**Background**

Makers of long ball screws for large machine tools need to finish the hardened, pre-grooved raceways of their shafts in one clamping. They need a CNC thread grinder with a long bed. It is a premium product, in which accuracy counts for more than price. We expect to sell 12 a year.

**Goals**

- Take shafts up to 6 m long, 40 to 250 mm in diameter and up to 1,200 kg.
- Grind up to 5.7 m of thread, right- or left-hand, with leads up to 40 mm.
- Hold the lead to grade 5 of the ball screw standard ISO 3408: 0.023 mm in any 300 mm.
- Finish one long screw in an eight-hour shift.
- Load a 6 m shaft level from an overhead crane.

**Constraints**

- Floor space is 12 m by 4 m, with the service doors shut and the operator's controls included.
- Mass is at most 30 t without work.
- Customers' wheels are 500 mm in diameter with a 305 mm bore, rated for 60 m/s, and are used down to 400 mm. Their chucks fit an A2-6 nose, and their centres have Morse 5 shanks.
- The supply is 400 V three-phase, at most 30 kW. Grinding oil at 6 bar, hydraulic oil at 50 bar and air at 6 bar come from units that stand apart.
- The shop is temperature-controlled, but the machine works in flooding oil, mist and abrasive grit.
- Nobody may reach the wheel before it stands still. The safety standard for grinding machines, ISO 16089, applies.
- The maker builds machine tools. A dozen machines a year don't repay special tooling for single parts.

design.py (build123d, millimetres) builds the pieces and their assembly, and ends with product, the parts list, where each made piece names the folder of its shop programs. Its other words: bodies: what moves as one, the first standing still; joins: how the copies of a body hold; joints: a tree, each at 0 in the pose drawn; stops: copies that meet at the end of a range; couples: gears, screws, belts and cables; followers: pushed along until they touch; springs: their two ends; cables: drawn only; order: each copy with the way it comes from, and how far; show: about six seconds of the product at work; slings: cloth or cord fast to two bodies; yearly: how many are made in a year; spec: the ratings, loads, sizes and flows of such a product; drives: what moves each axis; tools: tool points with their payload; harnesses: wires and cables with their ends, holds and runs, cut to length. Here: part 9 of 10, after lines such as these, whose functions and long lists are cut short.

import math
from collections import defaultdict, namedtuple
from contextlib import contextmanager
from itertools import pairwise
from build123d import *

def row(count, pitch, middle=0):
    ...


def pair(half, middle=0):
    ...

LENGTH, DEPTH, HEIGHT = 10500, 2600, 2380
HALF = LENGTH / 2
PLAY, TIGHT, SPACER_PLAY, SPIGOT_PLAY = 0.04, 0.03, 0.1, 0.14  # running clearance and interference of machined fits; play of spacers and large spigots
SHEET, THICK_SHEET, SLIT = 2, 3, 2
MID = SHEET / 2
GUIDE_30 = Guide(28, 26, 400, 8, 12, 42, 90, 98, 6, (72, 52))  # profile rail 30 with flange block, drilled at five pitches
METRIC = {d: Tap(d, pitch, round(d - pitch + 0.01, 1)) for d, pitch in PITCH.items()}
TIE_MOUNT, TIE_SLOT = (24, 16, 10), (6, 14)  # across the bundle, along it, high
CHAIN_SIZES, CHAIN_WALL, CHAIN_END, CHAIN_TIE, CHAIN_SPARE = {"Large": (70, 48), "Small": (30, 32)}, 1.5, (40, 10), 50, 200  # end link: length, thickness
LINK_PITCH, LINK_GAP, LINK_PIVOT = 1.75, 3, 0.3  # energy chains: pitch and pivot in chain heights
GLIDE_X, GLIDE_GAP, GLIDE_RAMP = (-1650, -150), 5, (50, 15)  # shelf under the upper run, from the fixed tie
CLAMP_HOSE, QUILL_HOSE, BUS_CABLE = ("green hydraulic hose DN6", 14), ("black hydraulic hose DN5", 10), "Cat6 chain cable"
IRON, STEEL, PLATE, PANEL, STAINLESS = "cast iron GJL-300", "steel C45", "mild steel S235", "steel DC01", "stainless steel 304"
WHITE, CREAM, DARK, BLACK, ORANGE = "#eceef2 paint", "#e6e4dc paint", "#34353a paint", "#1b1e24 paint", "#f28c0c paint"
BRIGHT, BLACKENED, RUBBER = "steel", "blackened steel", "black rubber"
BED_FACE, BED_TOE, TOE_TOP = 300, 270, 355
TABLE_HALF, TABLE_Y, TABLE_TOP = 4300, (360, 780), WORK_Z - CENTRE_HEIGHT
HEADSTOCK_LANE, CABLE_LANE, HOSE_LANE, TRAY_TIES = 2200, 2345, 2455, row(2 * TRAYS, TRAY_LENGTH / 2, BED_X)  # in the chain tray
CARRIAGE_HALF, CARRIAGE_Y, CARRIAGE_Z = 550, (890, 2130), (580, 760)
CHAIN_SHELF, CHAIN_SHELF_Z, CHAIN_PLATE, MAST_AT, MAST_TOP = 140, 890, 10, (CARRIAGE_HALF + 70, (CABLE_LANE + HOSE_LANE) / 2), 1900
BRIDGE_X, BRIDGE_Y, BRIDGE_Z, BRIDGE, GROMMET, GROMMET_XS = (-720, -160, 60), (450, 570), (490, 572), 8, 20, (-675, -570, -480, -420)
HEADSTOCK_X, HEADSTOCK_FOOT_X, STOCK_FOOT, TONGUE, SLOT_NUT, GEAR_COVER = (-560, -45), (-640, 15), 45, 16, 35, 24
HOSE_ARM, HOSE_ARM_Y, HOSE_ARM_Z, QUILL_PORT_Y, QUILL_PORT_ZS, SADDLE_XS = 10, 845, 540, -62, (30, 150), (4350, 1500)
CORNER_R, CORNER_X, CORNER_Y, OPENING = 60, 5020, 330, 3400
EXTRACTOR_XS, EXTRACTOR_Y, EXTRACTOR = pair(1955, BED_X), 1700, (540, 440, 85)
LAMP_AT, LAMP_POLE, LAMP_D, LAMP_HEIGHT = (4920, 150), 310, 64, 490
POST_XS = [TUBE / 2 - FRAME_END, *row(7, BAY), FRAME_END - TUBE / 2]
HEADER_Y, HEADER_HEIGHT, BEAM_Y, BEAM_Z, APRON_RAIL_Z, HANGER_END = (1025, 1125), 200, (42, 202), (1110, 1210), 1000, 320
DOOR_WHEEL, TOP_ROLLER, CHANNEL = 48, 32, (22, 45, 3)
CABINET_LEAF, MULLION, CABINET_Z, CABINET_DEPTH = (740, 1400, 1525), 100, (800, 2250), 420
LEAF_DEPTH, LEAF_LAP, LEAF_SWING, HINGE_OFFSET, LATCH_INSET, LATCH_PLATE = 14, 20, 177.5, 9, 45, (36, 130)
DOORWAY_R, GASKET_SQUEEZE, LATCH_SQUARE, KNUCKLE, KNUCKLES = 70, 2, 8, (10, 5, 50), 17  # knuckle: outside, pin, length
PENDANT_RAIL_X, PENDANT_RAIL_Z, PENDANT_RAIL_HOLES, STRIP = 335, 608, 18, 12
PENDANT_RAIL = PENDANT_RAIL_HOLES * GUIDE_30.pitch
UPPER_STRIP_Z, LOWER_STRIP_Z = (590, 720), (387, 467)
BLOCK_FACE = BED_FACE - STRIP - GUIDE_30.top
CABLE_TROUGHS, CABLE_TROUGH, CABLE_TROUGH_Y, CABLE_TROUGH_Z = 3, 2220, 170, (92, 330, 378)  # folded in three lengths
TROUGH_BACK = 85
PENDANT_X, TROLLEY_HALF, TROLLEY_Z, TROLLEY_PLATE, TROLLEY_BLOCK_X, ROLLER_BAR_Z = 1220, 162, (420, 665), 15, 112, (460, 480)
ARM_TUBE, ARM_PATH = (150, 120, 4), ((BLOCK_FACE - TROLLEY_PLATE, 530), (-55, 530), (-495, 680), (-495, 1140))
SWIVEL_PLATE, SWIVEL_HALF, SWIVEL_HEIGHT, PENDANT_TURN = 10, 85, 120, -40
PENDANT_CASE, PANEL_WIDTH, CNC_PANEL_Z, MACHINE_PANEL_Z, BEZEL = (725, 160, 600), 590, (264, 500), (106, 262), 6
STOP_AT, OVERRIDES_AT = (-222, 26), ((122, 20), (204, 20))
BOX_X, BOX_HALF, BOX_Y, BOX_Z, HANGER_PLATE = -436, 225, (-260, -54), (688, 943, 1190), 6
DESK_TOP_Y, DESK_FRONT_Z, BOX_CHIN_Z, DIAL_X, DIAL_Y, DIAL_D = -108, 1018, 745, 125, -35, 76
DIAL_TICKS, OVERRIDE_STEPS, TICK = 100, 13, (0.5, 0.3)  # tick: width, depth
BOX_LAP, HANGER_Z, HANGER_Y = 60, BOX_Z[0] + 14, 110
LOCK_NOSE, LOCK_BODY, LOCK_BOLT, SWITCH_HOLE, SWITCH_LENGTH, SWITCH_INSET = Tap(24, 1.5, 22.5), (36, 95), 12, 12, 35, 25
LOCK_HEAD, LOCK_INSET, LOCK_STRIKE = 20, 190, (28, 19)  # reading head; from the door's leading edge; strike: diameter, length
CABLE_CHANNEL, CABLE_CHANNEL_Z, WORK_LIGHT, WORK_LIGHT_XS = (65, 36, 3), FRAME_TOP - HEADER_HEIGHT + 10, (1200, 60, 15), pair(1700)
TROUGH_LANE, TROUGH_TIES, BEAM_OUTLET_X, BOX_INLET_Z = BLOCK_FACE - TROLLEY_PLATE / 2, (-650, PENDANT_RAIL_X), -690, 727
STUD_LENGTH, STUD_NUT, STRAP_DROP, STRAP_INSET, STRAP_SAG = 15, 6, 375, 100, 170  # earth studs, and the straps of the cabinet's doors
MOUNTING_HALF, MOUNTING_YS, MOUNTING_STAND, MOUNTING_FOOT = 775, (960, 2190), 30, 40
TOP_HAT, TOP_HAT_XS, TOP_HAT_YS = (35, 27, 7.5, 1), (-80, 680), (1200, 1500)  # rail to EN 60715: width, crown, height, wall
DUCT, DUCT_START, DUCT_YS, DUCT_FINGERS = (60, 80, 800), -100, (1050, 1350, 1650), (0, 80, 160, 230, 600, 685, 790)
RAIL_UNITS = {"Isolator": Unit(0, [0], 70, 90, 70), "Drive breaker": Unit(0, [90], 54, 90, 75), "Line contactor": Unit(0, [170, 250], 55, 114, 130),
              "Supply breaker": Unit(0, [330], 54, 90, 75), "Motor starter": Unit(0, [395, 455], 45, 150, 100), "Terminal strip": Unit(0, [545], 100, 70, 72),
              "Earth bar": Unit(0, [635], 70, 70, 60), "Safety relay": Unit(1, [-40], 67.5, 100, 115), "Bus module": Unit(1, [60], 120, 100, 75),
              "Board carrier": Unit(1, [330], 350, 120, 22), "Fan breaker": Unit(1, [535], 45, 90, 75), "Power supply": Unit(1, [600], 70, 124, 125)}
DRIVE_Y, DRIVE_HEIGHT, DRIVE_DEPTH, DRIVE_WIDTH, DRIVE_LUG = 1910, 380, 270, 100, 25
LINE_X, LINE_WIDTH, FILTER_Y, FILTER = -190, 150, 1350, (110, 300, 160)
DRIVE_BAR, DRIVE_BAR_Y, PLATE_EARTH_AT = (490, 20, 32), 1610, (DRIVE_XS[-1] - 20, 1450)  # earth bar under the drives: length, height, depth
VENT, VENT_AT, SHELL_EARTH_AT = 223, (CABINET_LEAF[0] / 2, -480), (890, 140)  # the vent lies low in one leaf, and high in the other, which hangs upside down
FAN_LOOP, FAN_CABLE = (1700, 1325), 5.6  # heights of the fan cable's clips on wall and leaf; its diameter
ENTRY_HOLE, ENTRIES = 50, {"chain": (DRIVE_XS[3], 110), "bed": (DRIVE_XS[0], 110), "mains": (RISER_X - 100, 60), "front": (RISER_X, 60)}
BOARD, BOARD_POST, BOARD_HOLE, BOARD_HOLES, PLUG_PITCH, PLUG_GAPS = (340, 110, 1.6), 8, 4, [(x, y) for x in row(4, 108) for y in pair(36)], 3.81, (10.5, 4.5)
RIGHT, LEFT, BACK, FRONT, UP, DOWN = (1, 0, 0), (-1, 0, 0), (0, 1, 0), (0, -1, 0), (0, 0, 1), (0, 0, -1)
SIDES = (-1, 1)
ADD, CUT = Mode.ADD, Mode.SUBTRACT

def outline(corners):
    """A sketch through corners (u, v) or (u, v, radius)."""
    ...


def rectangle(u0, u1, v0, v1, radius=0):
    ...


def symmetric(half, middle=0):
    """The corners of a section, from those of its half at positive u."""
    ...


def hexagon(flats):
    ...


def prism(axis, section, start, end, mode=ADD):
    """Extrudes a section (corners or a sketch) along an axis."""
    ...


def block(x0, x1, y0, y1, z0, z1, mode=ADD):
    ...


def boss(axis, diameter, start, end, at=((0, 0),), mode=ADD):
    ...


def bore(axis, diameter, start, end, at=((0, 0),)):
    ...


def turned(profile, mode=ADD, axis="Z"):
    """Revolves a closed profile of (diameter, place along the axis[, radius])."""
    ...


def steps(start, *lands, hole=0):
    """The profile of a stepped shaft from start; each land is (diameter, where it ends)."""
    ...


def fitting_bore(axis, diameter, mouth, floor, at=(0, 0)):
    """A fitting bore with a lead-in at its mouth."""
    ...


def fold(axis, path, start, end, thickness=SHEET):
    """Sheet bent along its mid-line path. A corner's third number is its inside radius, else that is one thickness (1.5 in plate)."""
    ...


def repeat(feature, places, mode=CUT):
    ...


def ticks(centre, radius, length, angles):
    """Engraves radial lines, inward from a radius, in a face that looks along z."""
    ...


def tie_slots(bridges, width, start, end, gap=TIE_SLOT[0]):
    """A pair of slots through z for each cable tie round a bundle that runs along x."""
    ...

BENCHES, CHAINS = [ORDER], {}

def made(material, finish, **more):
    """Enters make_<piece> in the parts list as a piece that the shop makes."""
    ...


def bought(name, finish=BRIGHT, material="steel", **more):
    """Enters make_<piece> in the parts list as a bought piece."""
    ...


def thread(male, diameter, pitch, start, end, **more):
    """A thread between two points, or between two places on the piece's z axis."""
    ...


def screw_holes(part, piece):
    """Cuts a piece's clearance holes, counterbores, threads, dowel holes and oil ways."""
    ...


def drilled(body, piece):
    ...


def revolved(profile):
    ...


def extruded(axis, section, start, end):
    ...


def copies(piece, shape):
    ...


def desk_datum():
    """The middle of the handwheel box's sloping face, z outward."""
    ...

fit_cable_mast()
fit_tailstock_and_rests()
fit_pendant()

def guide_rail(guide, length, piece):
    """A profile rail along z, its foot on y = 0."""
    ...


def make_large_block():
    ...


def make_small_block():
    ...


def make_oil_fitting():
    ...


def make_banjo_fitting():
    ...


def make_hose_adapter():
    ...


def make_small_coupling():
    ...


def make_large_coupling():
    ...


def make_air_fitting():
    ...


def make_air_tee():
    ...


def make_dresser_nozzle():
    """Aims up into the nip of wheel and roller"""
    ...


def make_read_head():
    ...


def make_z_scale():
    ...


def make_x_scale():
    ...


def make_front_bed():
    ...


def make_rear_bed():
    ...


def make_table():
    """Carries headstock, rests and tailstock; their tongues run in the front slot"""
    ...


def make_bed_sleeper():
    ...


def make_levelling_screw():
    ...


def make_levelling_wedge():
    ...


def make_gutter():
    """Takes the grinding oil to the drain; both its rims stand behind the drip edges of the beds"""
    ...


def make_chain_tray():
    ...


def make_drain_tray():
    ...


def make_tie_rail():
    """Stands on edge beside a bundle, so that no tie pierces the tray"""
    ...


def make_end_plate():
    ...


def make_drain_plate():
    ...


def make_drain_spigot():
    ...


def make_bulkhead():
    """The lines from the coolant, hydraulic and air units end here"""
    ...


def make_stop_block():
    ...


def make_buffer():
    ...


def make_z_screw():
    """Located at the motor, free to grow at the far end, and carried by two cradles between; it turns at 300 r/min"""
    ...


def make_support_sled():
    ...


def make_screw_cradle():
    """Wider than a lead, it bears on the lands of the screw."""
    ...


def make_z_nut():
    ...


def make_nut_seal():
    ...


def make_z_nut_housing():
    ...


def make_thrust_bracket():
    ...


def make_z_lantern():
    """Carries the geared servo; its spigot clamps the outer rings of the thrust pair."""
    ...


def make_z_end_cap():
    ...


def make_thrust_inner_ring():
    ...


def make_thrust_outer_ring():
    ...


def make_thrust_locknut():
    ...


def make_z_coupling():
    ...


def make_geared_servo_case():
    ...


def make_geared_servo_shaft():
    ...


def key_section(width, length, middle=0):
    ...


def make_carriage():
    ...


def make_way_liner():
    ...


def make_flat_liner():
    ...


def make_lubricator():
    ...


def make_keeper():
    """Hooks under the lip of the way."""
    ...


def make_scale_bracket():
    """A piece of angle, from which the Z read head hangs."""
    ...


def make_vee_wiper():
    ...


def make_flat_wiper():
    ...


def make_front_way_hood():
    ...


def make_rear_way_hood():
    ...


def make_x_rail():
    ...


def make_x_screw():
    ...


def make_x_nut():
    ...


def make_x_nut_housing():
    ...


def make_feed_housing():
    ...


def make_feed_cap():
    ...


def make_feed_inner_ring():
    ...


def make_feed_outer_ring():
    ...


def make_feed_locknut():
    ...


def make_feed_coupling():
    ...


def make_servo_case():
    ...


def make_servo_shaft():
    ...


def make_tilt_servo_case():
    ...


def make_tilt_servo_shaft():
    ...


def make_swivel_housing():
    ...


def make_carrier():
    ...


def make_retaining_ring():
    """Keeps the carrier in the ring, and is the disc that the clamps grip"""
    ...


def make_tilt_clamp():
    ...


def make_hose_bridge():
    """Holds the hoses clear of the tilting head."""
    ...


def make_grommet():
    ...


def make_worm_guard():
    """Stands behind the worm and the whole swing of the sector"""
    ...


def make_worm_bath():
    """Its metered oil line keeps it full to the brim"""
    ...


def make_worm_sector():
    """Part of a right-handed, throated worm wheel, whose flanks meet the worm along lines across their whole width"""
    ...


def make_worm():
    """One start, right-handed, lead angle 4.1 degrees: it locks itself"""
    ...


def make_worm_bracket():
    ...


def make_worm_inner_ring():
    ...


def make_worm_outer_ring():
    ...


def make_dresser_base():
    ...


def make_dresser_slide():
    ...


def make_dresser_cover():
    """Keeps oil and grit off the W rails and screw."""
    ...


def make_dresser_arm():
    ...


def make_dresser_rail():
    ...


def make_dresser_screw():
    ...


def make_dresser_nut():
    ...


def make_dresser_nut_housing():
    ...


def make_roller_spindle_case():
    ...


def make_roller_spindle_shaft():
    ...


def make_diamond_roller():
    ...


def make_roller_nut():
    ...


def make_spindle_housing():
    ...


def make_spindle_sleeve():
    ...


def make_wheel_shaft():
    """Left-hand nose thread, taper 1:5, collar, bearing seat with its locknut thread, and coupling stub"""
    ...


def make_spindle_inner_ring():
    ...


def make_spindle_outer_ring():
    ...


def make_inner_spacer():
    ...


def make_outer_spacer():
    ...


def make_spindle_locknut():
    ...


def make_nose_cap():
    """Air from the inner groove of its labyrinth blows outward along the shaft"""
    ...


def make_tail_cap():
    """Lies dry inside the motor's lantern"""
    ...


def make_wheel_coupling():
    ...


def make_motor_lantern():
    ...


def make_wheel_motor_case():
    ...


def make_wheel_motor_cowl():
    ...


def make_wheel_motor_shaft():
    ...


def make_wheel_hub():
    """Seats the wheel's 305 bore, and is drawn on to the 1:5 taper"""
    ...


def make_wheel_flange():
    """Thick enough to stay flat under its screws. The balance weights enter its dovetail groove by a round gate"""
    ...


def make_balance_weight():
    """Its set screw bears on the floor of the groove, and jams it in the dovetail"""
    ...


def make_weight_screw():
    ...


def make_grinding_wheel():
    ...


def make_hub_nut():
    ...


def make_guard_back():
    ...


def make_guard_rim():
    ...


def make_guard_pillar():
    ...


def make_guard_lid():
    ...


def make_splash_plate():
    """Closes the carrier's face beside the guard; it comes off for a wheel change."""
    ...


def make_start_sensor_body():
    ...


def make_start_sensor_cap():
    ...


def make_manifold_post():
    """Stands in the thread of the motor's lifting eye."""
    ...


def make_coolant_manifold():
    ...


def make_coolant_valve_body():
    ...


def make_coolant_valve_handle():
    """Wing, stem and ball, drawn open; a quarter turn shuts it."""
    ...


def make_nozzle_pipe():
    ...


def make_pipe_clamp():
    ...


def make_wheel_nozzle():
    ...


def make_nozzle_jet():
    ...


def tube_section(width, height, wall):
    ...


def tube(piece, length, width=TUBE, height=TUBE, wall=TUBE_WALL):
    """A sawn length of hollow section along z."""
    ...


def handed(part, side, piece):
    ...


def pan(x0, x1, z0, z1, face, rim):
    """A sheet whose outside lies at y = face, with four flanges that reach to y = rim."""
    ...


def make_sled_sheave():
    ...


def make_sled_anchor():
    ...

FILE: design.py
def end_roof(side, piece):
    """Its front edge is folded down to the bevel, and trimmed to the rolled corner."""
    edge, seam, crease, slant = OPENING - HALF, POST_XS[-2] + 1 - HALF, CORNER_R + MID * math.tan(math.pi / 8), CORNER_R * math.sqrt(2)
    bevel, root = Plane((0, crease, -MID), x_dir=RIGHT, z_dir=(0, -1, 1)), 3 * SHEET
    with BuildSketch(bevel) as lip:
        with BuildLine():
            trim = EllipticalCenterArc((-CORNER_R, -root), CORNER_R, slant - root, start_angle=-90, arc_size=90)
            Polyline(trim @ 1, (edge, -root), (edge, -slant), trim @ 0)
        make_face()
    with BuildPart() as part:
        prism("Z", [(edge, crease + root), (0, crease + root), (0, DEPTH, CORNER_R), (seam, DEPTH), (seam, HEADER_Y[0] + 6), (edge, HEADER_Y[0] + 6)], -SHEET, 0)
        fold("X", [(crease - root / math.sqrt(2), -MID - root / math.sqrt(2)), (crease, -MID), (crease + root, -MID)], edge, 0)
        extrude(lip.sketch, MID, both=True)
        if side > 0:
            bore("Z", 22, -SHEET, 0, [(LAMP_AT[0] - HALF, LAMP_AT[1])])  # the lamp's cable
        handed(part, side, piece)
    return part.part


@made(PANEL, WHITE)
def make_left_end_roof():
    return end_roof(-1, "Left end roof")


@made(PANEL, WHITE)
def make_right_end_roof():
    return end_roof(1, "Right end roof")


@bought("roof oil-mist extractor 400 V 0.37 kW", "#f2efea paint", grams=16000)
def make_mist_extractor():
    length, width, high = EXTRACTOR
    with BuildPart() as part:
        with BuildSketch():
            RectangleRounded(length, width, 20)
        with BuildSketch(Plane.XY.offset(high)):
            RectangleRounded(length - 130, width - 90, 20)
        loft()
        turned([(0, high), (200, high), (190, high + 35, 12), (0, high + 35)])
        bore("Z", 220, 0, 40)  # inlet
        screw_holes(part, "Mist extractor")
    return part.part


SIGNAL_LAMP = "LED signal lamp 24 V 3 W, three colours, on pole"


@bought(SIGNAL_LAMP, "aluminium", "aluminium", grams=320)
def make_signal_lamp_pole():
    with BuildPart() as part:
        turned([(0, 0), (70, 0), (70, 13), (30, 13), (26, 25), (18, 25), (18, LAMP_POLE), (LAMP_D, LAMP_POLE + 35), (LAMP_D, LAMP_POLE + 75), (0, LAMP_POLE + 75)])
        screw_holes(part, "Signal lamp pole")
    return part.part


@bought(SIGNAL_LAMP, "#f7ea1c plastic", "PC", grams=110)
def make_signal_lamp_lens():
    return revolved([(0, LAMP_POLE + 75), (LAMP_D, LAMP_POLE + 75), (LAMP_D, LAMP_HEIGHT, 8), (0, LAMP_HEIGHT)])


# ---- Cabinet gear
@made("galvanised steel DX51D", "zinc steel")
def make_mounting_plate():
    mid, foot = THICK_SHEET / 2, THICK_SHEET / 2 - MOUNTING_STAND
    half = [(MOUNTING_HALF + MOUNTING_FOOT, foot), (MOUNTING_HALF, foot), (MOUNTING_HALF, -mid)]
    with BuildPart() as part:
        fold("Y", symmetric(half), *MOUNTING_YS, THICK_SHEET)
        screw_holes(part, "Mounting plate")
    return part.part


@bought("DIN rail 35 x 7.5, 760 long", "zinc steel", grams=260)
def make_top_hat_rail():
    width, crown, high, wall = TOP_HAT
    section = symmetric([(crown / 2, 0), (crown / 2, high - wall), (width / 2, high - wall), (width / 2, high), (crown / 2 - wall, high), (crown / 2 - wall, wall)])
    return drilled(extruded("X", section, *pair((TOP_HAT_XS[1] - TOP_HAT_XS[0]) / 2)), "Top hat rail")


@bought("slotted wiring duct 60 x 80 with lid, self-adhesive, 800 long", "#8d9094 plastic", "PVC", grams=600)
def make_wiring_duct():
    wide, deep, length = DUCT
    with BuildPart() as part:
        block(0, length, *pair(wide / 2), 0, deep)
        block(0, length, *pair(wide / 2 - SHEET), SHEET, deep - SHEET, CUT)
        for start, end in pairwise(DUCT_FINGERS):  # the others are broken out
            block(start + 4, end - 4, -wide, wide, 6, deep - 6, CUT)
    return part.part


def barbs(axis, half, length, face, root, hook):
    """Two springy arms, at each side of the middle, whose hooks catch under a face; they point outward if hook is positive."""
    back = half - math.copysign(1.5, hook)
    for side in SIDES:
        prism(axis, [(side * u, z) for u, z in ((half, root), (half, face), (half + hook, face), (half, face - 3), (back, face - 3), (back, root))], *pair(length / 2))


@contextmanager
def rail_unit(piece):
    """The case of a unit that snaps on a rail 35 to EN 60715."""
    unit, (width, _, high, wall) = RAIL_UNITS[piece], TOP_HAT
    with BuildPart() as part:
        block(*pair(unit.width / 2), *pair(unit.height / 2), high, unit.depth)
        barbs("X", width / 2 + PLAY, 30, high - wall - PLAY, high, -0.6)
        yield part, unit.depth


def switchgear(piece, front, high):
    """A unit with a raised front, which is its toggle, button or label field."""
    with rail_unit(piece) as (part, depth):
        block(*pair(front[0] / 2), *pair(front[1] / 2), depth, depth + high)
    return part.part


GEAR_GREY = "#c9cbc8 plastic"


@bought("main switch isolator 3-pole 400 V 63 A with shaft 6", GEAR_GREY, "PA6", grams=480)
def make_isolator():
    return switchgear("Isolator", (6, 6), CABINET_DEPTH - MOUNTING_STAND - RAIL_UNITS["Isolator"].depth + 15)


@bought("lockable rotary handle for main switch, shaft 6", "#dc1410 plastic", "PA6", grams=90)
def make_isolator_handle():
    with BuildPart() as part:
        prism("Z", rectangle(*pair(37), *pair(37), 6), 0, BEZEL)
        boss("Z", 48, BEZEL, 20)
        prism("Z", key_section(14, 64), 20, 38)
        block(*pair(3.1), *pair(3.1), 0, 17, CUT)
        screw_holes(part, "Isolator handle")
    return part.part


@bought("circuit breaker 3-pole 400 V C50", GEAR_GREY, "PA6", grams=380)
def make_drive_breaker():
    return switchgear("Drive breaker", (48, 12), 10)


@bought("circuit breaker 3-pole 400 V C6", GEAR_GREY, "PA6", grams=350)
def make_supply_breaker():
    return switchgear("Supply breaker", (48, 12), 10)


@bought("contactor 3-pole 400 V 50 A, coil 24 V, mirror contact", GEAR_GREY, "PA6", grams=1100)
def make_line_contactor():
    return switchgear("Line contactor", (40, 45), 6)


@bought("motor starter 400 V: breaker 1.1 to 1.6 A, contactor with coil 24 V, earth terminal", GEAR_GREY, "PA6", grams=650)
def make_motor_starter():
    return switchgear("Motor starter", (30, 30), 12)


@bought("motor breaker 400 V, 0.16 to 0.25 A, with earth terminal", GEAR_GREY, "PA6", grams=280)
def make_fan_breaker():
    return switchgear("Fan breaker", (30, 30), 12)


@bought("terminal strip 16 mm2: three feed-through under a screwed cover and three bridged rows of six", "#8d9094 plastic", "PA6", grams=520)
def make_terminal_strip():
    with rail_unit("Terminal strip") as (part, depth):
        block(*pair(48), *pair(5), depth, depth + 2)
        block(-48, -2, *pair(34), depth, depth + 4)  # covers the incoming phases, which the isolator leaves live
    return part.part


@bought("earth bar 16 mm2, twelve ways, bonded to its rail", "#8fb52e plastic", "PA6", grams=300)
def make_earth_bar():
    return switchgear("Earth bar", (66, 10), 2)


@bought("brass earth bar 16 mm2 with feet, 490 long, ten ways", "brass", "brass", grams=1300)
def make_drive_earth_bar():
    length, height, depth = DRIVE_BAR
    with BuildPart() as part:
        block(*pair(length / 2), *pair(height / 2), 0, THICK_SHEET)
        block(*pair(length / 2 - 22), *pair(height / 2), 0, depth)
        block(*pair(length / 2 - 34), *pair(height / 2), 0, depth - 16, CUT)
        screw_holes(part, "Drive earth bar")
    return part.part

@bought("configurable safety relay 24 V: stop, guard, enabling and standstill inputs, monitored reset, delayed contacts, feedback loop", "#f5dc3c plastic", "PA6", grams=450)
def make_safety_relay():
    return switchgear("Safety relay", (36, 50), 2)


@bought("fieldbus module 24 V: 16 inputs, 16 outputs 0.5 A, two handwheel inputs, two bus ports", GEAR_GREY, "PA6", grams=400)
def make_bus_module():
    return switchgear("Bus module", (100, 40), 2)


@bought("power supply 3 x 400 V to 24 V 15 A", "aluminium", "PA6", grams=1100)
def make_power_supply():
    return switchgear("Power supply", (56, 70), 2)


@bought("DIN rail board carrier 350 x 120 with eight snap posts", "#2f7d4a plastic", "PA6", grams=330)
def make_board_carrier():
    top, hole = BOARD_POST + BOARD[2] + PLAY, BOARD_HOLE
    post = revolved([(0, 0), (7, 0), (7, BOARD_POST), (hole - 0.1, BOARD_POST), (hole - 0.1, top), (hole + 0.8, top), (hole - 1, top + 3), (0, top + 3)])
    with rail_unit("Board carrier") as (part, depth):
        repeat(post, [(*at, depth) for at in BOARD_HOLES], ADD)
        repeat(extruded("Y", rectangle(-0.6, 0.6, 2, top + 3), -4, 4), [(*at, depth) for at in BOARD_HOLES])
    return part.part


@made("FR4", "green plastic")
def make_interface_board():
    """Fuses the 24 V, switches pump, locks and valves by relays, and joins the contacts of the safety circuit in series."""
    with BuildPart() as part:
        block(*pair(BOARD[0] / 2), *pair(BOARD[1] / 2), 0, BOARD[2])
        bore("Z", BOARD_HOLE, 0, BOARD[2], BOARD_HOLES)
    return part.part


def drive_case(piece, width, height=DRIVE_HEIGHT, depth=DRIVE_DEPTH):
    """Modules that stand side by side share DC link, 24 V, bus and safety lines by the bars under their front flaps."""
    with BuildPart() as part:
        block(*pair(width / 2), *pair(height / 2), 0, depth)
        block(*pair(width / 2 - 10), *pair(height / 2 + DRIVE_LUG), 0, THICK_SHEET)
        block(*pair(width / 2 - 2), height / 8, height / 2 - 20, depth, depth + 4)
        repeat(extruded("Y", rectangle(*pair(width / 2 - 12), -3, 3), height / 2 - 4, height / 2), [(0, 0, z) for z in row(6, 16, 70)])
        screw_holes(part, piece)
    return part.part


@bought("line filter with reactor 3 x 400 V 50 A", "aluminium", "aluminium", grams=11000)
def make_line_filter():
    return drive_case("Line filter", *FILTER)


@bought("regenerative line module 3 x 400 V 25 kW, DC link 600 V, with safe stop, limited speed and standstill terminals", DARK, "aluminium", grams=10000)
def make_line_module():
    return drive_case("Line module", LINE_WIDTH)


@bought("inverter module 600 V 11 kW 30 A", DARK, "aluminium", grams=7500)
def make_wheel_drive():
    return drive_case("Wheel drive", DRIVE_WIDTH)


@bought("double servo drive module 600 V 2 x 12 A with brake outputs and three encoder ports", DARK, "aluminium", grams=7000)
def make_axis_drive():
    return drive_case("Axis drive", DRIVE_WIDTH)


def vent_frame(depth):
    """Snaps into a square opening, z outward."""
    half = VENT / 2 - 0.2
    with BuildPart() as part:
        prism("Z", rectangle(*pair(half + 15), *pair(half + 15), 8), 0, 6)
        block(*pair(half - 4), *pair(half - 4), -depth, 0)
        for axis in "XY":
            barbs(axis, half, 40, -SHEET - PLAY, 0, 0.8)
        repeat(extruded("Z", rectangle(*pair(half - 15), -3, 3), -depth, 6), [(0, y, 0) for y in row(16, 12)])
    return part.part


@bought("filter fan 24 V 15 W, 230 m3/h, IP54", GEAR_GREY, "ABS", grams=1400)
def make_filter_fan():
    return vent_frame(100)


@bought("outlet filter 223, IP54", GEAR_GREY, "ABS", grams=450)
def make_outlet_filter():
    return vent_frame(25)


def cable_entry(hole, wall=SHEET):
    return revolved(steps(-wall - 3, (ENTRY_HOLE + 1.5, -wall), (ENTRY_HOLE, 0), (ENTRY_HOLE + 10, 4), hole=hole))


@bought("split cable entry grommet 50, bore 34", RUBBER, "rubber NBR", grams=14)
def make_large_cable_entry():
    return cable_entry(34)


@bought("split cable entry grommet 50, bore 18", RUBBER, "rubber NBR", grams=22)
def make_cable_entry():
    return cable_entry(18)


@bought("split cable entry grommet 50 for a wall of 3, bore 16", RUBBER, "rubber NBR", grams=21)
def make_hood_entry():
    return cable_entry(16, THICK_SHEET)


@bought("door gasket 12 x 14, hollow section", RUBBER, "rubber NBR", grams=330)
def make_door_gasket():
    """Drawn at its free height, with half of its squeeze at the panel and half at the leaf."""
    width, height, _ = CABINET_LEAF
    with BuildPart() as part:
        for inset, mode in ((6, ADD), (LEAF_LAP - 2, CUT)):
            prism("Y", rectangle(inset, width - inset, *pair(height / 2 - inset), 30 - inset), -GASKET_SQUEEZE / 2, LEAF_DEPTH - SHEET + GASKET_SQUEEZE / 2, mode)
    return part.part


# ---- Interlocks, lights and cable ways
@bought("door interlock with spring-applied bolt 12, release 24 V 7 W, bolt sensing and transponder reader on two channels", "#c0281e paint", grams=850, threads=[thread(True, *LOCK_NOSE[:2], 0, -12)])
def make_guard_lock():
    """Drawn released."""
    face = HEADER_Y[0] - HEADER_Y[1] - CHANNEL[2]
    with BuildPart() as part:
        turned(steps(face, (LOCK_HEAD, -12), (LOCK_NOSE.d, 0), LOCK_BODY))
        turned(steps(face, (LOCK_BOLT + 1, face + 15), hole=LOCK_BOLT), CUT)
    return part.part


@bought("interlock strike for bolt 12 with coded transponder, stud M12", "stainless steel", STAINLESS, grams=80, threads=[thread(True, *METRIC[12][:2], 0, -11)])
def make_lock_strike():
    with BuildPart() as part:
        turned(steps(-11, (12, 0), LOCK_STRIKE))
        fitting_bore("Z", LOCK_BOLT + 3, LOCK_STRIKE[1], 5)
    return part.part


@bought("snap-in door interlock switch 24 V, two channels", "#c0281e plastic", "PA6", grams=25)
def make_door_switch():
    catch = -SHEET - PLAY
    return revolved([(0, -SWITCH_LENGTH), (SWITCH_HOLE - 0.2, -SWITCH_LENGTH), (SWITCH_HOLE - 0.2, catch - 4), (SWITCH_HOLE + 0.8, catch),
                     *steps(catch, (SWITCH_HOLE - 0.2, 0), (18, 2), (7, LEAF_DEPTH - SHEET))[1:]])


@bought("LED machine light 24 V 15 W, IP67", "aluminium", "aluminium", grams=1100)
def make_work_light():
    length, width, high = WORK_LIGHT
    with BuildPart() as part:
        prism("X", symmetric([(width / 2, 0), (width / 2, high, 4)]), *pair(length / 2))
        block(*pair(length / 2 + 24), *pair(15), 0, SHEET)
        screw_holes(part, "Work light")
    return part.part


@made(PLATE, WHITE)
def make_chain_bracket():
    """Draws both energy chains along, and carries the mast."""
    mid, edge, low, top = CHAIN_PLATE / 2, CARRIAGE_Y[1], CARRIAGE_Z[1] - 100, CHAIN_SHELF_Z + 130
    with BuildPart() as part:
        prism("X", [(edge - 150, low, 10), (edge, low, 10), (edge, CHAIN_SHELF_Z + 20, 20), (edge + 60, CHAIN_SHELF_Z + 20), (edge + 60, top), (edge - 150, top, 80)], 0, CHAIN_PLATE)
        fold("Y", [(mid, top), (mid, CHAIN_SHELF_Z - mid), (CHAIN_SHELF, CHAIN_SHELF_Z - mid)], edge + 60, HOSE_LANE + 45, CHAIN_PLATE)
        screw_holes(part, "Chain bracket")
    return part.part


def energy_chain(piece):
    """From the mouth at its fixed end, with the bend toward +x; the links are drawn as one piece"""
    chain = CHAINS[piece]
    radius, pivot = (chain.rise - chain.height) / 2, LINK_PIVOT * chain.height
    with BuildLine() as line:
        lower = Line((0, chain.height / 2), (chain.lower, chain.height / 2))
        bend = JernArc(lower @ 1, lower % 1, radius, 180)
        PolarLine(bend @ 1, chain.upper, 180)
    path = line.wire()
    links = round(path.length / (LINK_PITCH * chain.height))
    with BuildSketch() as seams:
        with Locations(*(Location(Plane(path @ (k / links), x_dir=path % (k / links))) for k in range(1, links))):
            Circle(pivot / 2)
            with GridLocations(0, chain.height + 2 * pivot, 1, 2):
                Rectangle(LINK_GAP, chain.height + pivot / 2)
    with BuildPart() as part:
        for wall, mode in ((0, ADD), (CHAIN_WALL, CUT)):
            with BuildSketch() as side:
                for offset, keep in ((chain.height / 2 - wall, ADD), (wall - chain.height / 2, CUT)):
                    with Locations((chain.lower, chain.rise / 2)):
                        Circle(radius + offset, mode=keep)
                add(outline(rectangle(chain.lower - chain.rise, chain.lower, -1, chain.rise + 1)), mode=CUT)
                add(outline(rectangle(0, chain.lower, wall, chain.height - wall)))
                add(outline(rectangle(chain.lower - chain.upper, chain.lower, chain.rise - chain.height + wall, chain.rise - wall)))
            prism("Y", side.sketch, *pair(chain.width / 2 - wall), mode)
        prism("Y", seams.sketch, *pair(chain.width), CUT)
        block(-30, 0, *pair(chain.width / 2 + 10), 0, CHAIN_WALL)
        screw_holes(part, piece)
    return part.part


def chain_end(size):
    """The last link of a chain, with a tongue for the tie."""
    (width, height), (length, back) = CHAIN_SIZES[size], CHAIN_END
    with BuildPart() as part:
        block(*pair(length / 2), *pair(width / 2 + 4), -back - height, 0)
        block(*pair(length / 2), *pair(width / 2 + PLAY), -back - height, -back, CUT)
        block(-CHAIN_TIE - 12, -length / 2, -10, 10, -back, 4 - back)
        screw_holes(part, f"{size} chain end")
    return part.part


@bought("end link 70 x 48 with strain relief", "black plastic", "PA6", grams=60)
def make_large_chain_end():
    return chain_end("Large")


@bought("end link 30 x 32 with strain relief", "black plastic", "PA6", grams=30)
def make_small_chain_end():
    return chain_end("Small")


@bought("closed energy chain 70 x 48, radius 260, 4.2 m", "black plastic", "PA6", grams=6300, flexible=True)
def make_cable_chain():
    return energy_chain("Cable chain")


@bought("closed energy chain 70 x 48, radius 260, 4.2 m, for hoses", "black plastic", "PA6", grams=6300, flexible=True)
def make_hose_chain():
    return energy_chain("Hose chain")


@bought("closed energy chain 30 x 32, radius 120, 4 m", "black plastic", "PA6", grams=2400, flexible=True)
def make_quill_chain():
    return energy_chain("Quill chain")


@bought("closed energy chain 30 x 32, radius 140, 4.2 m", "black plastic", "PA6", grams=2500, flexible=True)
def make_pendant_chain():
    return energy_chain("Pendant chain")


def glide_shelf(piece):
    """Carries a chain's upper run beyond its fixed end, where the bend never comes, so that no more than 2 m of it hang free."""
    chain, (ramp, fall) = CHAINS[piece], GLIDE_RAMP
    half, top = chain.width / 2, chain.rise - chain.height - 1 - THICK_SHEET / 2
    with BuildPart() as part:
        fold("X", [(half + GLIDE_GAP, 0), (half + GLIDE_GAP, top), (-half, top)], *GLIDE_X, THICK_SHEET)
        fold("Y", [(GLIDE_X[1], top), (GLIDE_X[1] + 20, top), (GLIDE_X[1] + 20 + ramp, top - fall)], -half, half - THICK_SHEET, THICK_SHEET)
    return part.part


@made(PANEL, DARK)
def make_cable_shelf():
    return glide_shelf("Cable chain")


@made(STAINLESS, "stainless steel")
def make_quill_shelf():
    return glide_shelf("Quill chain")


@made(PANEL, DARK)
def make_pendant_shelf():
    return glide_shelf("Pendant chain")


@made(PLATE, WHITE)
def make_cable_mast():
    return tube("Cable mast", MAST_TOP - CHAIN_SHELF_Z)


@made(STAINLESS, "stainless steel")
def make_hose_arm():
    """Reaches from the tailstock down into the gutter, and draws the chain of the quill's hoses along."""
    mid, (near, far), low, high = HOSE_ARM / 2, pair(25, HOSE_ARM_Y), TABLE_TOP + 5, TABLE_TOP + STOCK_FOOT
    with BuildPart() as part:
        prism("X", [(TABLE_Y[1] - 85, low, 5), (near, low, 5), (near, low - 20), (far, low - 20), (far, high, 10), (TABLE_Y[1] - 85, high, 5)], 0, HOSE_ARM)
        fold("Y", [(mid, low - 20), (mid, HOSE_ARM_Z + mid), (-70, HOSE_ARM_Z + mid)], near, far, HOSE_ARM)
        screw_holes(part, "Hose arm")
    return part.part


@bought("cable tie mount with stud M6", "black plastic", "PA6", grams=6, threads=[thread(True, *METRIC[6][:2], 0, -8)])
def make_tie_mount():
    wide, long, high = TIE_MOUNT
    with BuildPart() as part:
        block(*pair(wide / 2), *pair(long / 2), 0, high)
        block(*pair(wide / 2), *pair(long / 2 - 3), high - 6, high - 3, CUT)
        boss("Z", METRIC[6].d, -8, 0)
    return part.part


def saddle_clip(bundle):
    radius = bundle / 2
    with BuildPart() as part:
        block(-12, 12, -8, 8, 0, SHEET)
        boss("Y", bundle + 2, -8, 8, [(0, SHEET + radius + 0.2)])
        bore("Y", bundle, -8, 8, [(0, SHEET + radius + 0.2)])
        block(*pair(0.45 * radius), -8, 8, SHEET + radius, SHEET + 2 * bundle, CUT)
    return part.part


@bought("weld-on spring saddle clip 20", "stainless steel", STAINLESS, grams=12)
def make_weld_saddle():
    return saddle_clip(2 * QUILL_HOSE[1])


@bought("weld-on spring saddle clip 6", "stainless steel", STAINLESS, grams=8)
def make_small_saddle():
    return saddle_clip(FAN_CABLE)


@bought("earth stud M8 with nut and washers", "brass", "brass", grams=25, threads=[thread(True, *METRIC[8][:2], 0, -10)])
def make_earth_stud():
    with BuildPart() as part:
        boss("Z", METRIC[8].d, -10, STUD_LENGTH)
        prism("Z", hexagon(17), 0, STUD_NUT)
    return part.part


@bought("flanged earth weld stud M8 with nut and washers", grams=14)
def make_weld_stud():
    return revolved(steps(0, (17, STUD_NUT), (METRIC[8].d, STUD_LENGTH)))


# ---- Pendant rail
@made(PANEL, DARK)
def make_cable_trough():
    (floor, knee, lip), mid = CABLE_TROUGH_Z, THICK_SHEET / 2
    front = CABLE_TROUGH_Y - BED_TOE + mid
    with BuildPart() as part:
        fold("X", [(-mid, floor + TROUGH_BACK), (-mid, floor + mid), (front, floor + mid), (front, knee), (front + 40, lip)], *pair(CABLE_TROUGH / 2), THICK_SHEET)
        tie_slots([(x, TROUGH_LANE - BED_TOE) for x in TROUGH_TIES], 22, floor, floor + THICK_SHEET)
        screw_holes(part, "Cable trough")
    return part.part


def face_strip(heights, piece):
    with BuildPart() as part:
        block(*pair(PENDANT_RAIL / 2), -STRIP, 0, *heights)
        screw_holes(part, piece)
    return part.part


@made(STEEL, BRIGHT)
def make_rail_strip():
    return face_strip(UPPER_STRIP_Z, "Rail strip")


@made(STEEL, BRIGHT)
def make_roller_strip():
    return face_strip(LOWER_STRIP_Z, "Roller strip")


@bought("ball guide rail 30 x 7200, butt-jointed, holes at 400", grams=33000)
def make_pendant_rail():
    return guide_rail(GUIDE_30, PENDANT_RAIL, "Pendant rail")


# ---- Pendant
PENDANT_SWIVEL = "pendant swivel coupling 170 with friction brake, 180 degrees"
CONTROL = "panel CNC with 12 inch screen and keyboard, 24 V 60 W"
MACHINE_PANEL = "machine control panel with two override switches, 24 V"


@made(PLATE, WHITE)
def make_trolley_plate():
    with BuildPart() as part:
        prism("Y", rectangle(*pair(TROLLEY_HALF), *TROLLEY_Z, 6), BLOCK_FACE - TROLLEY_PLATE, BLOCK_FACE)
        bore("Y", 60, 0, BLOCK_FACE, [(0, ARM_PATH[0][1] - 10)])  # cables
        screw_holes(part, "Trolley plate")
    return part.part


@made(PLATE, WHITE)
def make_roller_bar():
    with BuildPart() as part:
        block(*pair(TROLLEY_HALF), BLOCK_FACE, BED_FACE - STRIP - 2, *ROLLER_BAR_Z)
        screw_holes(part, "Roller bar")
    return part.part


def arm_cuts(k):
    """One length of the cranked arm on its centre line, and the angles at which it is mitred to its neighbours."""
    headings = [math.degrees(math.atan2(b[1] - a[1], a[0] - b[0])) for a, b in zip(ARM_PATH, ARM_PATH[1:])]
    headings = headings[:1] + headings + headings[-1:]
    return math.dist(*ARM_PATH[k:k + 2]), *((headings[n + 1] - headings[n]) / 2 for n in (k, k + 1))


def arm_length(k):
    (length, *mitres), reach = arm_cuts(k), ARM_TUBE[1]
    first, last = (math.tan(math.radians(angle)) for angle in mitres)
    with BuildPart() as part:
        prism("Z", tube_section(*ARM_TUBE), -reach, length + reach)
        prism("X", [(-reach, -reach * first), (reach, reach * first), (reach, length - reach * last), (-reach, length + reach * last)], *pair(ARM_TUBE[0]), Mode.INTERSECT)
    return part.part


@made(PLATE, WHITE)
def make_arm_root():
    return arm_length(0)


@made(PLATE, WHITE)
def make_arm_slope():
    return arm_length(1)


@made(PLATE, WHITE)
def make_arm_column():
    return arm_length(2)


@made(PLATE, WHITE)
def make_swivel_plate():
    with BuildPart() as part:
        prism("Z", rectangle(*pair(SWIVEL_HALF), *pair(SWIVEL_HALF), 10), -SWIVEL_PLATE, 0)
        bore("Z", 60, -SWIVEL_PLATE, 0)
        screw_holes(part, "Swivel plate")
    return part.part


@bought(PENDANT_SWIVEL, WHITE, "aluminium", grams=2600)
def make_swivel_base():
    with BuildPart() as part:
        prism("Z", rectangle(*pair(SWIVEL_HALF), *pair(SWIVEL_HALF), 10), 0, SWIVEL_HEIGHT - 14 - PLAY)
        turned(steps(0, (60, 30 - PLAY), (100 + 2 * PLAY, 45 + PLAY), (80 + 2 * PLAY, SWIVEL_HEIGHT)), CUT)
        with BuildSketch(Plane.XY.offset(SWIVEL_HEIGHT - 26)):
            SlotArc(CenterArc((0, 0), 55, PENDANT_TURN - 60, 180, mode=Mode.PRIVATE), 10 + PLAY)  # track of the stop pin
        extrude(amount=20, mode=CUT)
        screw_holes(part, "Swivel base")
    return part.part


@bought(PENDANT_SWIVEL, WHITE, "aluminium", grams=1100)
def make_swivel_top():
    with BuildPart() as part:
        turned(steps(30 - SWIVEL_HEIGHT, (100, 45 - SWIVEL_HEIGHT), (80, -14), (140, 0), hole=60))
        boss("Z", 10, -24, -14, [(55, 0)])
        screw_holes(part, "Swivel top")
    return part.part


@made(PANEL, WHITE)
def make_pendant_case():
    width, depth, height = PENDANT_CASE
    with BuildPart() as part:
        pan(-width / 2, width / 2, 0, height, -depth / 2, depth / 2)
        for low, high in (CNC_PANEL_Z, MACHINE_PANEL_Z):
            block(*pair(PANEL_WIDTH / 2 - 17), -depth, 0, low + 11, high - 11, CUT)
        bore("Z", 60, 0, SHEET)
        screw_holes(part, "Pendant case")
    return part.part


@made(PANEL, WHITE)
def make_pendant_lid():
    width, depth, height = PENDANT_CASE
    with BuildPart() as part:
        pan(SHEET - width / 2, width / 2 - SHEET, SHEET + 0.5, height - SHEET - 0.5, depth / 2, depth / 2 - 24)
        screw_holes(part, "Pendant lid")
    return part.part


def operator_panel(heights, depth):
    half = (heights[1] - heights[0]) / 2
    prism("Z", rectangle(*pair(PANEL_WIDTH / 2), -half, half, 4), 0, BEZEL)
    block(*pair(PANEL_WIDTH / 2 - 18), 12 - half, half - 12, -depth, 0)


def keypad(x0, x1, y0, y1, fields):
    """A membrane with fields of keys: (middle x, middle y, columns, rows)."""
    with BuildPart() as part:
        block(x0, x1, y0, y1, BEZEL, BEZEL + 1)
        with BuildSketch(Plane.XY.offset(BEZEL + 1)):
            for x, y, columns, rows in fields:
                with Locations((x, y)), GridLocations(19, 19, columns, rows):
                    Rectangle(15, 15)
        extrude(amount=2)
    return part.part


@bought(CONTROL, "#4c4d57 plastic", "aluminium", grams=4000)
def make_control_panel():
    with BuildPart() as part:
        operator_panel(CNC_PANEL_Z, 80)
        repeat(extruded("Z", rectangle(-11, 11, -6, 6), BEZEL, BEZEL + 2), [(x, -96) for x in row(8, 31, -108)] + [(38, y) for y in row(8, 21, 5)], ADD)  # soft keys
        prism("Z", rectangle(-272, -244, -70, 80, 4), BEZEL, BEZEL + 3)  # flap of the data sockets
        screw_holes(part, "Control panel")
    return part.part


@bought(CONTROL, "#a8dcfa plastic", "glass", grams=300)
def make_control_screen():
    return extruded("Z", rectangle(-232, 18, -80, 88), BEZEL, BEZEL + 1)


@bought(CONTROL, "#a5a5aa plastic", "PET", grams=150)
def make_control_keys():
    return keypad(66, 266, -90, 94, [(166, 54, 10, 4), (126, -38, 5, 5), (232, -38, 3, 5)])


@bought(MACHINE_PANEL, "#5c5d66 plastic", "aluminium", grams=1800, threads=[thread(False, 22, 1.5, (*STOP_AT, BEZEL), (*STOP_AT, -18))])
def make_machine_panel():
    knob = revolved([(0, BEZEL), (58, BEZEL), (58, BEZEL + 3), (36, BEZEL + 5), (32, BEZEL + 24), (0, BEZEL + 24)])
    with BuildPart() as part:
        operator_panel(MACHINE_PANEL_Z, 55)
        repeat(knob, OVERRIDES_AT, ADD)
        for at in OVERRIDES_AT:
            ticks((*at, BEZEL), 36, 5, row(OVERRIDE_STEPS, 22.5, 90))
            ticks((*at, BEZEL + 24), 17, 12, [90])
        repeat(extruded("Z", rectangle(-9, 9, -9, 9), BEZEL, BEZEL + 2), [(x, -45) for middle, _ in OVERRIDES_AT for x in pair(13, middle)], ADD)
        bore("Z", 22, -18, BEZEL, [STOP_AT])
        screw_holes(part, "Machine panel")
    return part.part


@bought(MACHINE_PANEL, "#a5a5aa plastic", "PET", grams=120)
def make_machine_keys():
    return keypad(-162, 78, -60, 58, [(-121, 0, 4, 6), (-40, 0, 3, 6), (42, 0, 3, 6)])


@bought("yellow collar 70 for an emergency stop 22", "#f5dc3c plastic", "PA6", grams=15)
def make_stop_collar():
    return revolved(steps(0, (70, 3), hole=22.5))


@bought("emergency stop button 22, two break contacts, 24 V", "#dc1410 plastic", "PA6", grams=60, threads=[thread(True, 22, 1.5, 0, -20)])
def make_stop_button():
    return revolved([(0, -20), (22, -20), (22, 3), (29, 3), (29, 18), (42, 18), (42, 32, 8), (0, 32)])


# ---- Handwheel box
HANDWHEEL_PANEL = "set-up panel with two electronic handwheels, selector, two-channel enabling button and buttons, 24 V"


def tub_path(inset, end=BOX_Z[1]):
    return [(BOX_Y[0] + inset, BOX_Z[1]), (BOX_Y[0] + inset, BOX_CHIN_Z + inset), (-100, BOX_Z[0] + inset), (BOX_Y[1] - inset, BOX_Z[0] + inset), (BOX_Y[1] - inset, end)]


def desk_path(inset, end=BOX_Z[1]):
    return [(BOX_Y[0] + inset, BOX_Z[1]), (BOX_Y[0] + inset, DESK_FRONT_Z), (DESK_TOP_Y, BOX_Z[2] - inset), (BOX_Y[1] - inset, BOX_Z[2] - inset), (BOX_Y[1] - inset, end)]


@made(PLATE, WHITE)
def make_box_hanger():
    """Hangs from the sill beam, and reaches under the apron."""
    top = BEAM_Z[0] - HANGER_PLATE / 2
    with BuildPart() as part:
        fold("X", [(HANGER_Y + 82, top), (HANGER_Y, top), (HANGER_Y, HANGER_Z), (BOX_Y[1] + HANGER_PLATE, HANGER_Z)], -BOX_HALF, BOX_HALF, HANGER_PLATE)
        screw_holes(part, "Box hanger")
    return part.part


@made(PLATE, WHITE)
def make_box_back():
    return drilled(extruded("Y", rectangle(*pair(BOX_HALF), BOX_Z[0] + 4, BOX_Z[2] - 4), BOX_Y[1], BOX_Y[1] + HANGER_PLATE), "Box back")


@made(PANEL, WHITE)
def make_box_tub():
    with BuildPart() as part:
        fold("X", tub_path(MID, BOX_Z[0] + BOX_LAP), *pair(BOX_HALF - SHEET))
        block(*pair(GROMMET), BOX_Y[1] - SHEET, BOX_Y[1], BOX_INLET_Z - GROMMET, BOX_Z[1], CUT)  # passes the cable
        screw_holes(part, "Box tub")
    return part.part


@made(PANEL, WHITE)
def make_tub_cheek():
    return extruded("X", tub_path(0), -MID, MID)


@made(PANEL, BLACK)
def make_box_desk():
    with BuildPart() as part:
        fold("X", desk_path(MID, BOX_Z[2] - BOX_LAP), *pair(BOX_HALF - SHEET))
        repeat(extruded("Z", rectangle(-181, 181, -81, 81, 2), -2 * SHEET, SHEET), [desk_datum()])
        screw_holes(part, "Box desk")
    return part.part


@made(PANEL, BLACK)
def make_desk_cheek():
    return extruded("X", desk_path(0), -MID, MID)


@bought(HANDWHEEL_PANEL, "black plastic", "aluminium", grams=1300)
def make_handwheel_panel():
    with BuildPart() as part:
        prism("Z", rectangle(-200, 200, -95, 95, 8), 0, BEZEL)
        block(-178, 178, -78, 78, -35, 0)
        boss("Z", 29, BEZEL, BEZEL + 12, [(x, 55) for x in row(4, 100)] + [(x, 15) for x in pair(165)])
        boss("Z", 44, BEZEL, BEZEL + 8, [(0, -30)])
        prism("Z", key_section(10, 44, -30), BEZEL + 8, BEZEL + 24)
        repeat(revolved(steps(0, (10 + 2 * PLAY, -20 + PLAY), (16, -26 - PLAY))), [(x, DIAL_Y, BEZEL) for x in pair(DIAL_X)])
        for x in pair(DIAL_X):
            ticks((x, DIAL_Y, BEZEL), DIAL_D / 2 + 7, 6, [90])
        screw_holes(part, "Handwheel panel")
    return part.part


@bought(HANDWHEEL_PANEL, "aluminium", "aluminium", grams=150)
def make_handwheel_dial():
    with BuildPart() as part:
        turned([(0, -26), (15, -26), (15, -20), (10, -20), (10, 0.5), (DIAL_D, 0.5), (DIAL_D, 7), (54, 7), (52, 28, 2), (0, 28)])
        for length, count in ((4, DIAL_TICKS), (8, DIAL_TICKS // 10)):
            ticks((0, 0, 7), DIAL_D / 2 + 0.5, length, [360 * k / count + 90 for k in range(count)])
        boss("Z", 12, 28, 48, [(0, -17)])
    return part.part


if __name__ == "__main__":
    assembly = Compound(children=[
        *copies("Front bed", make_front_bed()),  # Front bed
        *copies("Bed sleeper", make_bed_sleeper()),  # Bed sleeper
        *copies("Levelling screw", make_levelling_screw()),  # Levelling screw
        *copies("Levelling wedge", make_levelling_wedge()),  # Levelling wedge
        *copies("Rear bed", make_rear_bed()),  # Rear bed
        *copies("Gutter", make_gutter()),  # Gutter
        *copies("Chain tray", make_chain_tray()),  # Chain tray
        *copies("Drain tray", make_drain_tray()),  # Drain tray
        *copies("Tie rail", make_tie_rail()),  # Tie rail
        *copies("End plate", make_end_plate()),  # End plate
        *copies("Drain plate", make_drain_plate()),  # Drain plate
        *copies("Drain spigot", make_drain_spigot()),  # Drain spigot
        *copies("Bulkhead", make_bulkhead()),  # Bulkhead
        *copies("Hose adapter", make_hose_adapter()),  # Hose adapter
        *copies("Small coupling", make_small_coupling()),  # Small coupling
        *copies("Large coupling", make_large_coupling()),  # Large coupling
        *copies("Table", make_table()),  # Table
        *copies("Z screw", make_z_screw()),  # Z screw
        *copies("Support sled", make_support_sled()),  # Support sled
        *copies("Screw cradle", make_screw_cradle()),  # Screw cradle
        *copies("Sled sheave", make_sled_sheave()),  # Sled sheave
        *copies("Sled anchor", make_sled_anchor()),  # Sled anchor
        *copies("Z nut", make_z_nut()),  # Z nut
        *copies("Nut seal", make_nut_seal()),  # Nut seal
        *copies("Z nut housing", make_z_nut_housing()),  # Z nut housing
        *copies("Thrust bracket", make_thrust_bracket()),  # Thrust bracket
        *copies("Thrust outer ring", make_thrust_outer_ring()),  # Thrust outer ring
        *copies("Thrust inner ring", make_thrust_inner_ring()),  # Thrust inner ring
        *copies("Thrust locknut", make_thrust_locknut()),  # Thrust locknut
        *copies("Z lantern", make_z_lantern()),  # Z lantern
        *copies("Z end cap", make_z_end_cap()),  # Z end cap
        *copies("Z coupling", make_z_coupling()),  # Z coupling
        *copies("Geared servo case", make_geared_servo_case()),  # Geared servo case
        *copies("Geared servo shaft", make_geared_servo_shaft()),  # Geared servo shaft
        *copies("Stop block", make_stop_block()),  # Stop block
        *copies("Buffer", make_buffer()),  # Buffer
        *copies("Z scale", make_z_scale()),  # Z scale
        *copies("Carriage", make_carriage()),  # Carriage
        *copies("Way liner", make_way_liner()),  # Way liner
        *copies("Flat liner", make_flat_liner()),  # Flat liner
        *copies("Keeper", make_keeper()),  # Keeper
        *copies("Vee wiper", make_vee_wiper()),  # Vee wiper
        *copies("Flat wiper", make_flat_wiper()),  # Flat wiper
        *copies("Scale bracket", make_scale_bracket()),  # Scale bracket
        *copies("Read head", make_read_head()),  # Read head
        *copies("Lubricator", make_lubricator()),  # Lubricator
        *copies("Banjo fitting", make_banjo_fitting()),  # Banjo fitting
        *copies("Tie mount", make_tie_mount()),  # Tie mount
        *copies("X rail", make_x_rail()),  # X rail
        *copies("Large block", make_large_block()),  # Large block
        *copies("X screw", make_x_screw()),  # X screw
        *copies("X nut", make_x_nut()),  # X nut
        *copies("X nut housing", make_x_nut_housing()),  # X nut housing
        *copies("Feed cap", make_feed_cap()),  # Feed cap
        *copies("Feed outer ring", make_feed_outer_ring()),  # Feed outer ring
        *copies("Feed inner ring", make_feed_inner_ring()),  # Feed inner ring
        *copies("Feed locknut", make_feed_locknut()),  # Feed locknut
        *copies("Feed housing", make_feed_housing()),  # Feed housing
        *copies("Feed coupling", make_feed_coupling()),  # Feed coupling
        *copies("Servo case", make_servo_case()),  # Servo case
        *copies("Servo shaft", make_servo_shaft()),  # Servo shaft
        *copies("X scale", make_x_scale()),  # X scale
        *copies("Swivel housing", make_swivel_housing()),  # Swivel housing
        *copies("Front way hood", make_front_way_hood()),  # Front way hood
        *copies("Rear way hood", make_rear_way_hood()),  # Rear way hood
        *copies("Carrier", make_carrier()),  # Carrier
        *copies("Retaining ring", make_retaining_ring()),  # Retaining ring
        *copies("Tilt clamp", make_tilt_clamp()),  # Tilt clamp
        *copies("Worm sector", make_worm_sector()),  # Worm sector
        *copies("Worm", make_worm()),  # Worm
        *copies("Tilt servo case", make_tilt_servo_case()),  # Tilt servo case
        *copies("Tilt servo shaft", make_tilt_servo_shaft()),  # Tilt servo shaft
        *copies("Worm outer ring", make_worm_outer_ring()),  # Worm outer ring
        *copies("Worm inner ring", make_worm_inner_ring()),  # Worm inner ring
        *copies("Worm bracket", make_worm_bracket()),  # Worm bracket
        *copies("Hose bridge", make_hose_bridge()),  # Hose bridge
        *copies("Grommet", make_grommet()),  # Grommet
        *copies("Worm guard", make_worm_guard()),  # Worm guard
        *copies("Worm bath", make_worm_bath()),  # Worm bath
        *copies("Oil fitting", make_oil_fitting()),  # Oil fitting
        *copies("Spindle housing", make_spindle_housing()),  # Spindle housing
        *copies("Wheel shaft", make_wheel_shaft()),  # Wheel shaft
        *copies("Spindle outer ring", make_spindle_outer_ring()),  # Spindle outer ring
        *copies("Spindle inner ring", make_spindle_inner_ring()),  # Spindle inner ring
        *copies("Inner spacer", make_inner_spacer()),  # Inner spacer
        *copies("Outer spacer", make_outer_spacer()),  # Outer spacer
        *copies("Spindle locknut", make_spindle_locknut()),  # Spindle locknut
        *copies("Spindle sleeve", make_spindle_sleeve()),  # Spindle sleeve
        *copies("Nose cap", make_nose_cap()),  # Nose cap
        *copies("Tail cap", make_tail_cap()),  # Tail cap
        *copies("Air fitting", make_air_fitting()),  # Air fitting
        *copies("Air tee", make_air_tee()),  # Air tee
        *copies("Dresser nozzle", make_dresser_nozzle()),  # Dresser nozzle
        *copies("Wheel coupling", make_wheel_coupling()),  # Wheel coupling

        *copies("Wheel motor case", make_wheel_motor_case()),  # Wheel motor case
        *copies("Wheel motor cowl", make_wheel_motor_cowl()),  # Wheel motor cowl
        *copies("Wheel motor shaft", make_wheel_motor_shaft()),  # Wheel motor shaft
        *copies("Motor lantern", make_motor_lantern()),  # Motor lantern
        *copies("Guard back", make_guard_back()),  # Guard back
        *copies("Guard rim", make_guard_rim()),  # Guard rim
        *copies("Guard pillar", make_guard_pillar()),  # Guard pillar
        *copies("Wheel hub", make_wheel_hub()),  # Wheel hub
        *copies("Grinding wheel", make_grinding_wheel()),  # Grinding wheel
        *copies("Wheel flange", make_wheel_flange()),  # Wheel flange
        *copies("Balance weight", make_balance_weight()),  # Balance weight
        *copies("Weight screw", make_weight_screw()),  # Weight screw
        *copies("Hub nut", make_hub_nut()),  # Hub nut
        *copies("Guard lid", make_guard_lid()),  # Guard lid
        *copies("Start sensor body", make_start_sensor_body()),  # Start sensor body
        *copies("Start sensor cap", make_start_sensor_cap()),  # Start sensor cap
        *copies("Splash plate", make_splash_plate()),  # Splash plate
        *copies("Manifold post", make_manifold_post()),  # Manifold post
        *copies("Coolant manifold", make_coolant_manifold()),  # Coolant manifold
        *copies("Coolant valve body", make_coolant_valve_body()),  # Coolant valve body
        *copies("Coolant valve handle", make_coolant_valve_handle()),  # Coolant valve handle
        *copies("Nozzle pipe", make_nozzle_pipe()),  # Nozzle pipe
        *copies("Pipe clamp", make_pipe_clamp()),  # Pipe clamp
        *copies("Wheel nozzle", make_wheel_nozzle()),  # Wheel nozzle
        *copies("Nozzle jet", make_nozzle_jet()),  # Nozzle jet
        *copies("Dresser base", make_dresser_base()),  # Dresser base
        *copies("Dresser rail", make_dresser_rail()),  # Dresser rail
        *copies("Small block", make_small_block()),  # Small block
        *copies("Dresser screw", make_dresser_screw()),  # Dresser screw
        *copies("Dresser nut", make_dresser_nut()),  # Dresser nut
        *copies("Dresser nut housing", make_dresser_nut_housing()),  # Dresser nut housing
        *copies("Dresser slide", make_dresser_slide()),  # Dresser slide
        *copies("Dresser arm", make_dresser_arm()),  # Dresser arm
        *copies("Roller spindle case", make_roller_spindle_case()),  # Roller spindle case
        *copies("Roller spindle shaft", make_roller_spindle_shaft()),  # Roller spindle shaft
        *copies("Diamond roller", make_diamond_roller()),  # Diamond roller
        *copies("Roller nut", make_roller_nut()),  # Roller nut
        *copies("Dresser cover", make_dresser_cover()),  # Dresser cover
